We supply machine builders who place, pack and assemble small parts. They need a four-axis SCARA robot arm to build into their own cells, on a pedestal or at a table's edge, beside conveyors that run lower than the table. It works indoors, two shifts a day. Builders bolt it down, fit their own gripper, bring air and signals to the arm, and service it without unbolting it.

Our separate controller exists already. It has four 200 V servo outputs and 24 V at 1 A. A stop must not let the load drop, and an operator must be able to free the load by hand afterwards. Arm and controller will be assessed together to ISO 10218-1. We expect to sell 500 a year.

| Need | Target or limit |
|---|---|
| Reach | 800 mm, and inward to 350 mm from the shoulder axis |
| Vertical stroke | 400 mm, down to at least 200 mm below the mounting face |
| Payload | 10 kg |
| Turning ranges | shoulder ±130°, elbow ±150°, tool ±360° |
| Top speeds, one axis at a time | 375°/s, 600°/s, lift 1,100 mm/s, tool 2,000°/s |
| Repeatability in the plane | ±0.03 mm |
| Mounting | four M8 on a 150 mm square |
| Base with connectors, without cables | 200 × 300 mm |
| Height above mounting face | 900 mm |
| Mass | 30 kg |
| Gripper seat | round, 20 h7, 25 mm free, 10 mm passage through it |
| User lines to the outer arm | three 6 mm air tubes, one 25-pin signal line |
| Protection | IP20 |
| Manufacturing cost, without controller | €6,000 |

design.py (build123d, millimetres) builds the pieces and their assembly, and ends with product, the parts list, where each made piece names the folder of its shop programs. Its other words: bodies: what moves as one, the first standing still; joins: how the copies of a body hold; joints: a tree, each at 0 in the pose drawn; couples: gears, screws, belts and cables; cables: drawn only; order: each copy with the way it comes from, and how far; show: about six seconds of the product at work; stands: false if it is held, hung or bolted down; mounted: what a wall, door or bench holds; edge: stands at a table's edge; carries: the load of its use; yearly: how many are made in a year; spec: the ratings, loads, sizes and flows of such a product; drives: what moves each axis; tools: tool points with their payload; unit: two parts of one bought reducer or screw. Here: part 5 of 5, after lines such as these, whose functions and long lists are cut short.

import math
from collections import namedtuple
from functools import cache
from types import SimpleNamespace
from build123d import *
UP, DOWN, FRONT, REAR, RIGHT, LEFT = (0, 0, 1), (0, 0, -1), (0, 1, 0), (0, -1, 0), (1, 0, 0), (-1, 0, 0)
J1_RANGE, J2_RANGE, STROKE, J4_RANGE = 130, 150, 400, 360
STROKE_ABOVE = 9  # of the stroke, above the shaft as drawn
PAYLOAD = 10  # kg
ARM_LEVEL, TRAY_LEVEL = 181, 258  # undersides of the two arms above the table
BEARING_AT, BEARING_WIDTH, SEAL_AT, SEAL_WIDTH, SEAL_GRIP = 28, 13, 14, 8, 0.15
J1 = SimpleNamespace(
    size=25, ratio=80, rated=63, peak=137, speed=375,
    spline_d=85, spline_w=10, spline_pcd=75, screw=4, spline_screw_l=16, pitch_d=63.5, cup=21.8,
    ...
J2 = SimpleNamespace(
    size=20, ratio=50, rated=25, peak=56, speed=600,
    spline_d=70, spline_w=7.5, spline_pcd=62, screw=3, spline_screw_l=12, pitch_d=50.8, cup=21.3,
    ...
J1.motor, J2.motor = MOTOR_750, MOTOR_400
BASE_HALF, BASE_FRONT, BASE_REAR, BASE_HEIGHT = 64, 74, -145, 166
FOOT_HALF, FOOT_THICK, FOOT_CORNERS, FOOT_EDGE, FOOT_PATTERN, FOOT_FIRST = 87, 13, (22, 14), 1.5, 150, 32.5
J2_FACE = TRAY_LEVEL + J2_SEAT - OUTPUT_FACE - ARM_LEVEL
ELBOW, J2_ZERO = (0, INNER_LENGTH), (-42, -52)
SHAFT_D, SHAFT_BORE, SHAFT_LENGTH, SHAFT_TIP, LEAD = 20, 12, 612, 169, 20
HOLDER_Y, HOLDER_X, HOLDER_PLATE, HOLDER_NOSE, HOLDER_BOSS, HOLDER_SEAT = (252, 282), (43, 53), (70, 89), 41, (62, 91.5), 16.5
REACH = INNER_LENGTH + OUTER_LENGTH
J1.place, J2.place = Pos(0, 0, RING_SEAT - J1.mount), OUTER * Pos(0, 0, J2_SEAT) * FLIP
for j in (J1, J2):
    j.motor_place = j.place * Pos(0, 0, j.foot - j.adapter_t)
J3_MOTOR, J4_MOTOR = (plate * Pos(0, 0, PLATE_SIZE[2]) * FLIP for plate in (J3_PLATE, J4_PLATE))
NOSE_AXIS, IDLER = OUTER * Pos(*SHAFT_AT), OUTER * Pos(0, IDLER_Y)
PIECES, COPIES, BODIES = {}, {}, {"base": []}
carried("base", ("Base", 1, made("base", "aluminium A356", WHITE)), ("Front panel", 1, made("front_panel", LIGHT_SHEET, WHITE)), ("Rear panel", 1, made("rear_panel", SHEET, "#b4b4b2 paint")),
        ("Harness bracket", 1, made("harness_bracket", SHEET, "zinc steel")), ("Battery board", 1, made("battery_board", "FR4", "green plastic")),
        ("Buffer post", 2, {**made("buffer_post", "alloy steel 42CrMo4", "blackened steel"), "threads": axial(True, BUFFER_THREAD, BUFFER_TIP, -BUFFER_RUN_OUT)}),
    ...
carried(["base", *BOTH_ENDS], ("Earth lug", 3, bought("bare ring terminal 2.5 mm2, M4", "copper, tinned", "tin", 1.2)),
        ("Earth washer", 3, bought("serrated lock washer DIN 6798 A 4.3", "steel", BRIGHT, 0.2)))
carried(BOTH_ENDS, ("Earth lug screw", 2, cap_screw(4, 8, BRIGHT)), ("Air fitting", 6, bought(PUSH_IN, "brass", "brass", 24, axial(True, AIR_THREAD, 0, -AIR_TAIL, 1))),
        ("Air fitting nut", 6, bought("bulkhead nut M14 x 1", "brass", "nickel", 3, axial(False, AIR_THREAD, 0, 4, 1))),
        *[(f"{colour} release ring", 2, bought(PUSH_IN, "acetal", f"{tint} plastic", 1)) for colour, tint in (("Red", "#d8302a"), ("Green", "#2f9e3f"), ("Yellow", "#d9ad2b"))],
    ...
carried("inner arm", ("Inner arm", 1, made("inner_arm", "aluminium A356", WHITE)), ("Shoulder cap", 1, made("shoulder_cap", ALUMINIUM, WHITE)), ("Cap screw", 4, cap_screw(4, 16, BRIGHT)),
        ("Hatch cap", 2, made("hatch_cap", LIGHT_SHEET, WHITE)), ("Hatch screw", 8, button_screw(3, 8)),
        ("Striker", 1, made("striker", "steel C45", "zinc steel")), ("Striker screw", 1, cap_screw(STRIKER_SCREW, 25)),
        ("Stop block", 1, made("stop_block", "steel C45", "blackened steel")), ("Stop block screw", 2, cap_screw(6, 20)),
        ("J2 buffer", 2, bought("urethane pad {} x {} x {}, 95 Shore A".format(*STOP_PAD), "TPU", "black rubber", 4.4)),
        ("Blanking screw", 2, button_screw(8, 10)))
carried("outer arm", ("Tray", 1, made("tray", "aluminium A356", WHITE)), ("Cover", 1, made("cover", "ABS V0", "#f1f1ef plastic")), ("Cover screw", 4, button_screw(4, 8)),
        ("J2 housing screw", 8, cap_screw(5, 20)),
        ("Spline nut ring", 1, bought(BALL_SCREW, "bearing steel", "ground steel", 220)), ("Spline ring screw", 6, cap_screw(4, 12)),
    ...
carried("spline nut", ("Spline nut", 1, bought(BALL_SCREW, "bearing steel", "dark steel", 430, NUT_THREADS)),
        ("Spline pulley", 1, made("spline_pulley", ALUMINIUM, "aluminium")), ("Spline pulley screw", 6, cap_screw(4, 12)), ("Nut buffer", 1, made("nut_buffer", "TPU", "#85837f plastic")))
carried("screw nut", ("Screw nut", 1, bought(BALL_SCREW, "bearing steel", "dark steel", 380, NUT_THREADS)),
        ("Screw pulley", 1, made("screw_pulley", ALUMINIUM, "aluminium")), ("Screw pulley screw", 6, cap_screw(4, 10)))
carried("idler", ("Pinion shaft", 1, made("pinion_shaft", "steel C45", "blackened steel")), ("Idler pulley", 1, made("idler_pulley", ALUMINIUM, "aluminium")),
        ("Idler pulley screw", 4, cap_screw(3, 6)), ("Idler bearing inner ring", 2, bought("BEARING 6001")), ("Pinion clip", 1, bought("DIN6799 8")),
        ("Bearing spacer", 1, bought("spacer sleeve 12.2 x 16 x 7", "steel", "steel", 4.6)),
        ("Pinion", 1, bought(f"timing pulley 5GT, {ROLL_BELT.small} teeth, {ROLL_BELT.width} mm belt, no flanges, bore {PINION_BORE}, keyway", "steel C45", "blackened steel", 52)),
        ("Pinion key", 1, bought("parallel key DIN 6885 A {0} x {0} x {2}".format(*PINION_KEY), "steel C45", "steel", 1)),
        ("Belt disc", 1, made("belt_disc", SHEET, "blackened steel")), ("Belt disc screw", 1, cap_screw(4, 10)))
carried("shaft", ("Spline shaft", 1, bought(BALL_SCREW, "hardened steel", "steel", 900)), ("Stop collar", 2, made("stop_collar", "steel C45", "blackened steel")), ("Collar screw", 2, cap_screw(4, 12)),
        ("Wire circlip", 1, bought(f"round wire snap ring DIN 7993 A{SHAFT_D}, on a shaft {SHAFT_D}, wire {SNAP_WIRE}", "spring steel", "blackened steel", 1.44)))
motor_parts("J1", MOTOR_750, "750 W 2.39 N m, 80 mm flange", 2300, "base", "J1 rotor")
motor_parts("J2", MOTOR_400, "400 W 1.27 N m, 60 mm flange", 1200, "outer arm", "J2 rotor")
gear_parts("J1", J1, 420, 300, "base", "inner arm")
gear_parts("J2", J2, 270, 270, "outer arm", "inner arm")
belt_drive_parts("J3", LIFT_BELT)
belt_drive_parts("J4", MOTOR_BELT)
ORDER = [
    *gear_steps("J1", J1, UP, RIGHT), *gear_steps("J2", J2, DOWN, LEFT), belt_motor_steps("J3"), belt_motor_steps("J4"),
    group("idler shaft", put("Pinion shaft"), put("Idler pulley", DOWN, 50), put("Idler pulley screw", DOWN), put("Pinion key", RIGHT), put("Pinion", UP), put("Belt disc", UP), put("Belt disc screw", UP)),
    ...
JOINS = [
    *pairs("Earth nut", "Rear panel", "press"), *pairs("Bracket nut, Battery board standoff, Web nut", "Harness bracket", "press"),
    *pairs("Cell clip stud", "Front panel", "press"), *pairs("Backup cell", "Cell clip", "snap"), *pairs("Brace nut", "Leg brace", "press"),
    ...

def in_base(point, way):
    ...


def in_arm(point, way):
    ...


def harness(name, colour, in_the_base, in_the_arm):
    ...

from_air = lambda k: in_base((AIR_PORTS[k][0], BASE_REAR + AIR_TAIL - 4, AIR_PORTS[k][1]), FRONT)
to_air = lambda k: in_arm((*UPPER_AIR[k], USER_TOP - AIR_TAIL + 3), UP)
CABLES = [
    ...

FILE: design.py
    harness("red air", "red", [from_air(0), in_base((-38, -62, 76), (1, 0.9, -0.3)), in_base((18, -57, 95), (0.5, -0.8, 1))],
            [in_arm((6, 47, 193), (0.3, 1, 0.1)), to_air(0)]),
    harness("green air", "green", [from_air(1), in_base((-22, -73, 86), (1, 0.3, -0.3)), in_base((3, -75, 88), (1, -0.6, 0.4))],
            [in_arm((12, 35, 203), (0.3, 1, -0.1)), to_air(1)]),
    harness("yellow air", "yellow", [from_air(2), in_base((-35, -68, 64), (0.9, 1, 0.2)), in_base((0, -63, 90), (0.6, -0.5, 1))],
            [in_arm((-2, 99, 179), (1, 0.4, -0.4)), in_arm((42, 89, 187), (0.7, -1, 1)), to_air(2)]),
]

product = {
    "name": "Four-axis SCARA robot, 800 mm reach, 400 mm stroke",
    "yearly": 500,
    "pieces": PIECES,
    "bodies": BODIES,
    "joins": JOINS,
    # The ranges are the controller's. Urethane stops lie beyond them: on J1 from 130.4, with steel on steel at 133, before the arm meets the conduit's fitting;
    # on J2 from 150.6, with 12 degrees to go before the castings meet; on J3 at 10 and at -392, where the buffer takes the free fall of the payload.
    "joints": [
        {"name": "J1", "type": "hinge", "on": "base", "moves": "inner arm", "at": [0, 0, BASE_HEIGHT + BEARING_AT], "axis": UP, "range": [-J1_RANGE, J1_RANGE]},
        {"name": "J2", "type": "hinge", "on": "inner arm", "moves": "outer arm", "at": [*ELBOW, ARM_LEVEL + J2_FACE], "axis": UP, "range": [-J2_RANGE, J2_RANGE]},
        {"name": "J4", "type": "hinge", "on": "outer arm", "moves": "spline nut", "at": [0, REACH, TRAY_LEVEL], "axis": UP, "range": [-J4_RANGE, J4_RANGE]},
        {"name": "J3", "type": "slide", "on": "spline nut", "moves": "shaft", "at": [0, REACH, TRAY_LEVEL], "axis": UP, "range": [STROKE_ABOVE - STROKE, STROKE_ABOVE]},
        {"name": "J1 rotor", "type": "hinge", "on": "base", "moves": "J1 rotor", "at": list(J1.motor_place.position), "axis": UP},
        {"name": "J2 rotor", "type": "hinge", "on": "outer arm", "moves": "J2 rotor", "at": list(J2.motor_place.position), "axis": UP},
        {"name": "screw nut", "type": "hinge", "on": "outer arm", "moves": "screw nut", "at": [0, REACH, TRAY_LEVEL + HOLDER_PLATE[0]], "axis": UP},
        {"name": "J3 rotor", "type": "hinge", "on": "outer arm", "moves": "J3 rotor", "at": list(J3_MOTOR.position), "axis": UP},
        {"name": "idler", "type": "hinge", "on": "outer arm", "moves": "idler", "at": list(IDLER.position), "axis": UP},
        {"name": "J4 rotor", "type": "hinge", "on": "outer arm", "moves": "J4 rotor", "at": list(J4_MOTOR.position), "axis": UP}],
    "couples": [
        {"follows": "J1 rotor", "drive": "J1", "ratio": -J1.ratio, "between": ["J1 wave generator-1", "J1 flexspline-1"], "unit": True},
        {"follows": "J2 rotor", "drive": "J2", "ratio": J2.ratio, "between": ["J2 wave generator-1", "J2 flexspline-1"], "unit": True},
        {"follows": "screw nut", "drive": "J3", "ratio": -360 / LEAD, "between": ["Screw nut-1", "Spline shaft-1"], "unit": True},
        {"follows": "J3 rotor", "drive": "screw nut", "between": ["J3 motor pulley-1", "Screw pulley-1"], "belt": "J3 belt-1"},
        {"follows": "idler", "drive": "J4", "between": ["Pinion-1", "Spline pulley-1"], "belt": "J4 nut belt-1"},
        {"follows": "J4 rotor", "drive": "idler", "between": ["J4 motor pulley-1", "Idler pulley-1"], "belt": "J4 motor belt-1"}],
    # J1 and J2 are rated by their gears; J3 is 0.64 N m x 1.5 on a lead of 20 at 85%; J4 is 0.64 N m x 12.5 at 94%.
    # The servo drives limit the peaks of J1 and J2 to what the gears bear, and that of J4 to what its belts bear.
    # A speed is the most for one axis; the controller lowers speed and acceleration for the payload and the elbow's angle, so that no peak is passed.
    "drives": [
        {"joint": "J1", "by": ["J1 motor-1", "J1 rotor-1"], "rated": J1.rated, "peak": J1.peak, "speed": J1.speed},
        {"joint": "J2", "by": ["J2 motor-1", "J2 rotor-1"], "rated": J2.rated, "peak": J2.peak, "speed": J2.speed},
        {"joint": "J3", "by": ["J3 motor-1", "J3 rotor-1"], "rated": 250, "peak": 750, "speed": 1100, "brake": True, "with": "J4"},
        {"joint": "J4", "by": ["J4 motor-1", "J4 rotor-1"], "rated": 7.5, "peak": 15, "speed": 2000, "brake": True}],
    "tools": [{"on": "Spline shaft-1", "at": [0, REACH, SHAFT_TIP], "payload_kg": PAYLOAD}],
    "carries": [{"on": ["Spline shaft-1"], "newtons": 10 * PAYLOAD}],
    "cables": CABLES,
    "order": ORDER,
    "show": [
        {"move": {"J1": 35, "J2": 45, "J4": 180}, "seconds": 1}, {"move": {"J3": -160}, "seconds": 0.6}, {"move": {"J3": -20}, "seconds": 0.6},
        {"move": {"J1": -20, "J2": -75, "J4": -180}, "seconds": 1.5}, {"move": {"J3": -360, "J4": -90}, "seconds": 0.7}, {"move": {"J3": 0}, "seconds": 0.7},
        {"move": {"J1": 0, "J2": 0, "J4": 0}, "seconds": 1}],
    "stands": False,
    "mounted": ["Base-1"],
    "edge": [0, 1, BASE_FRONT + 10],  # at full stroke the shaft reaches below the table
    # The mass of 28 kg is an estimate, with cables.
    "spec": {"grams": 28000, "ip": 20, "mates": [["Base-1", f"holes {FOOT_PATTERN}"]]},
}
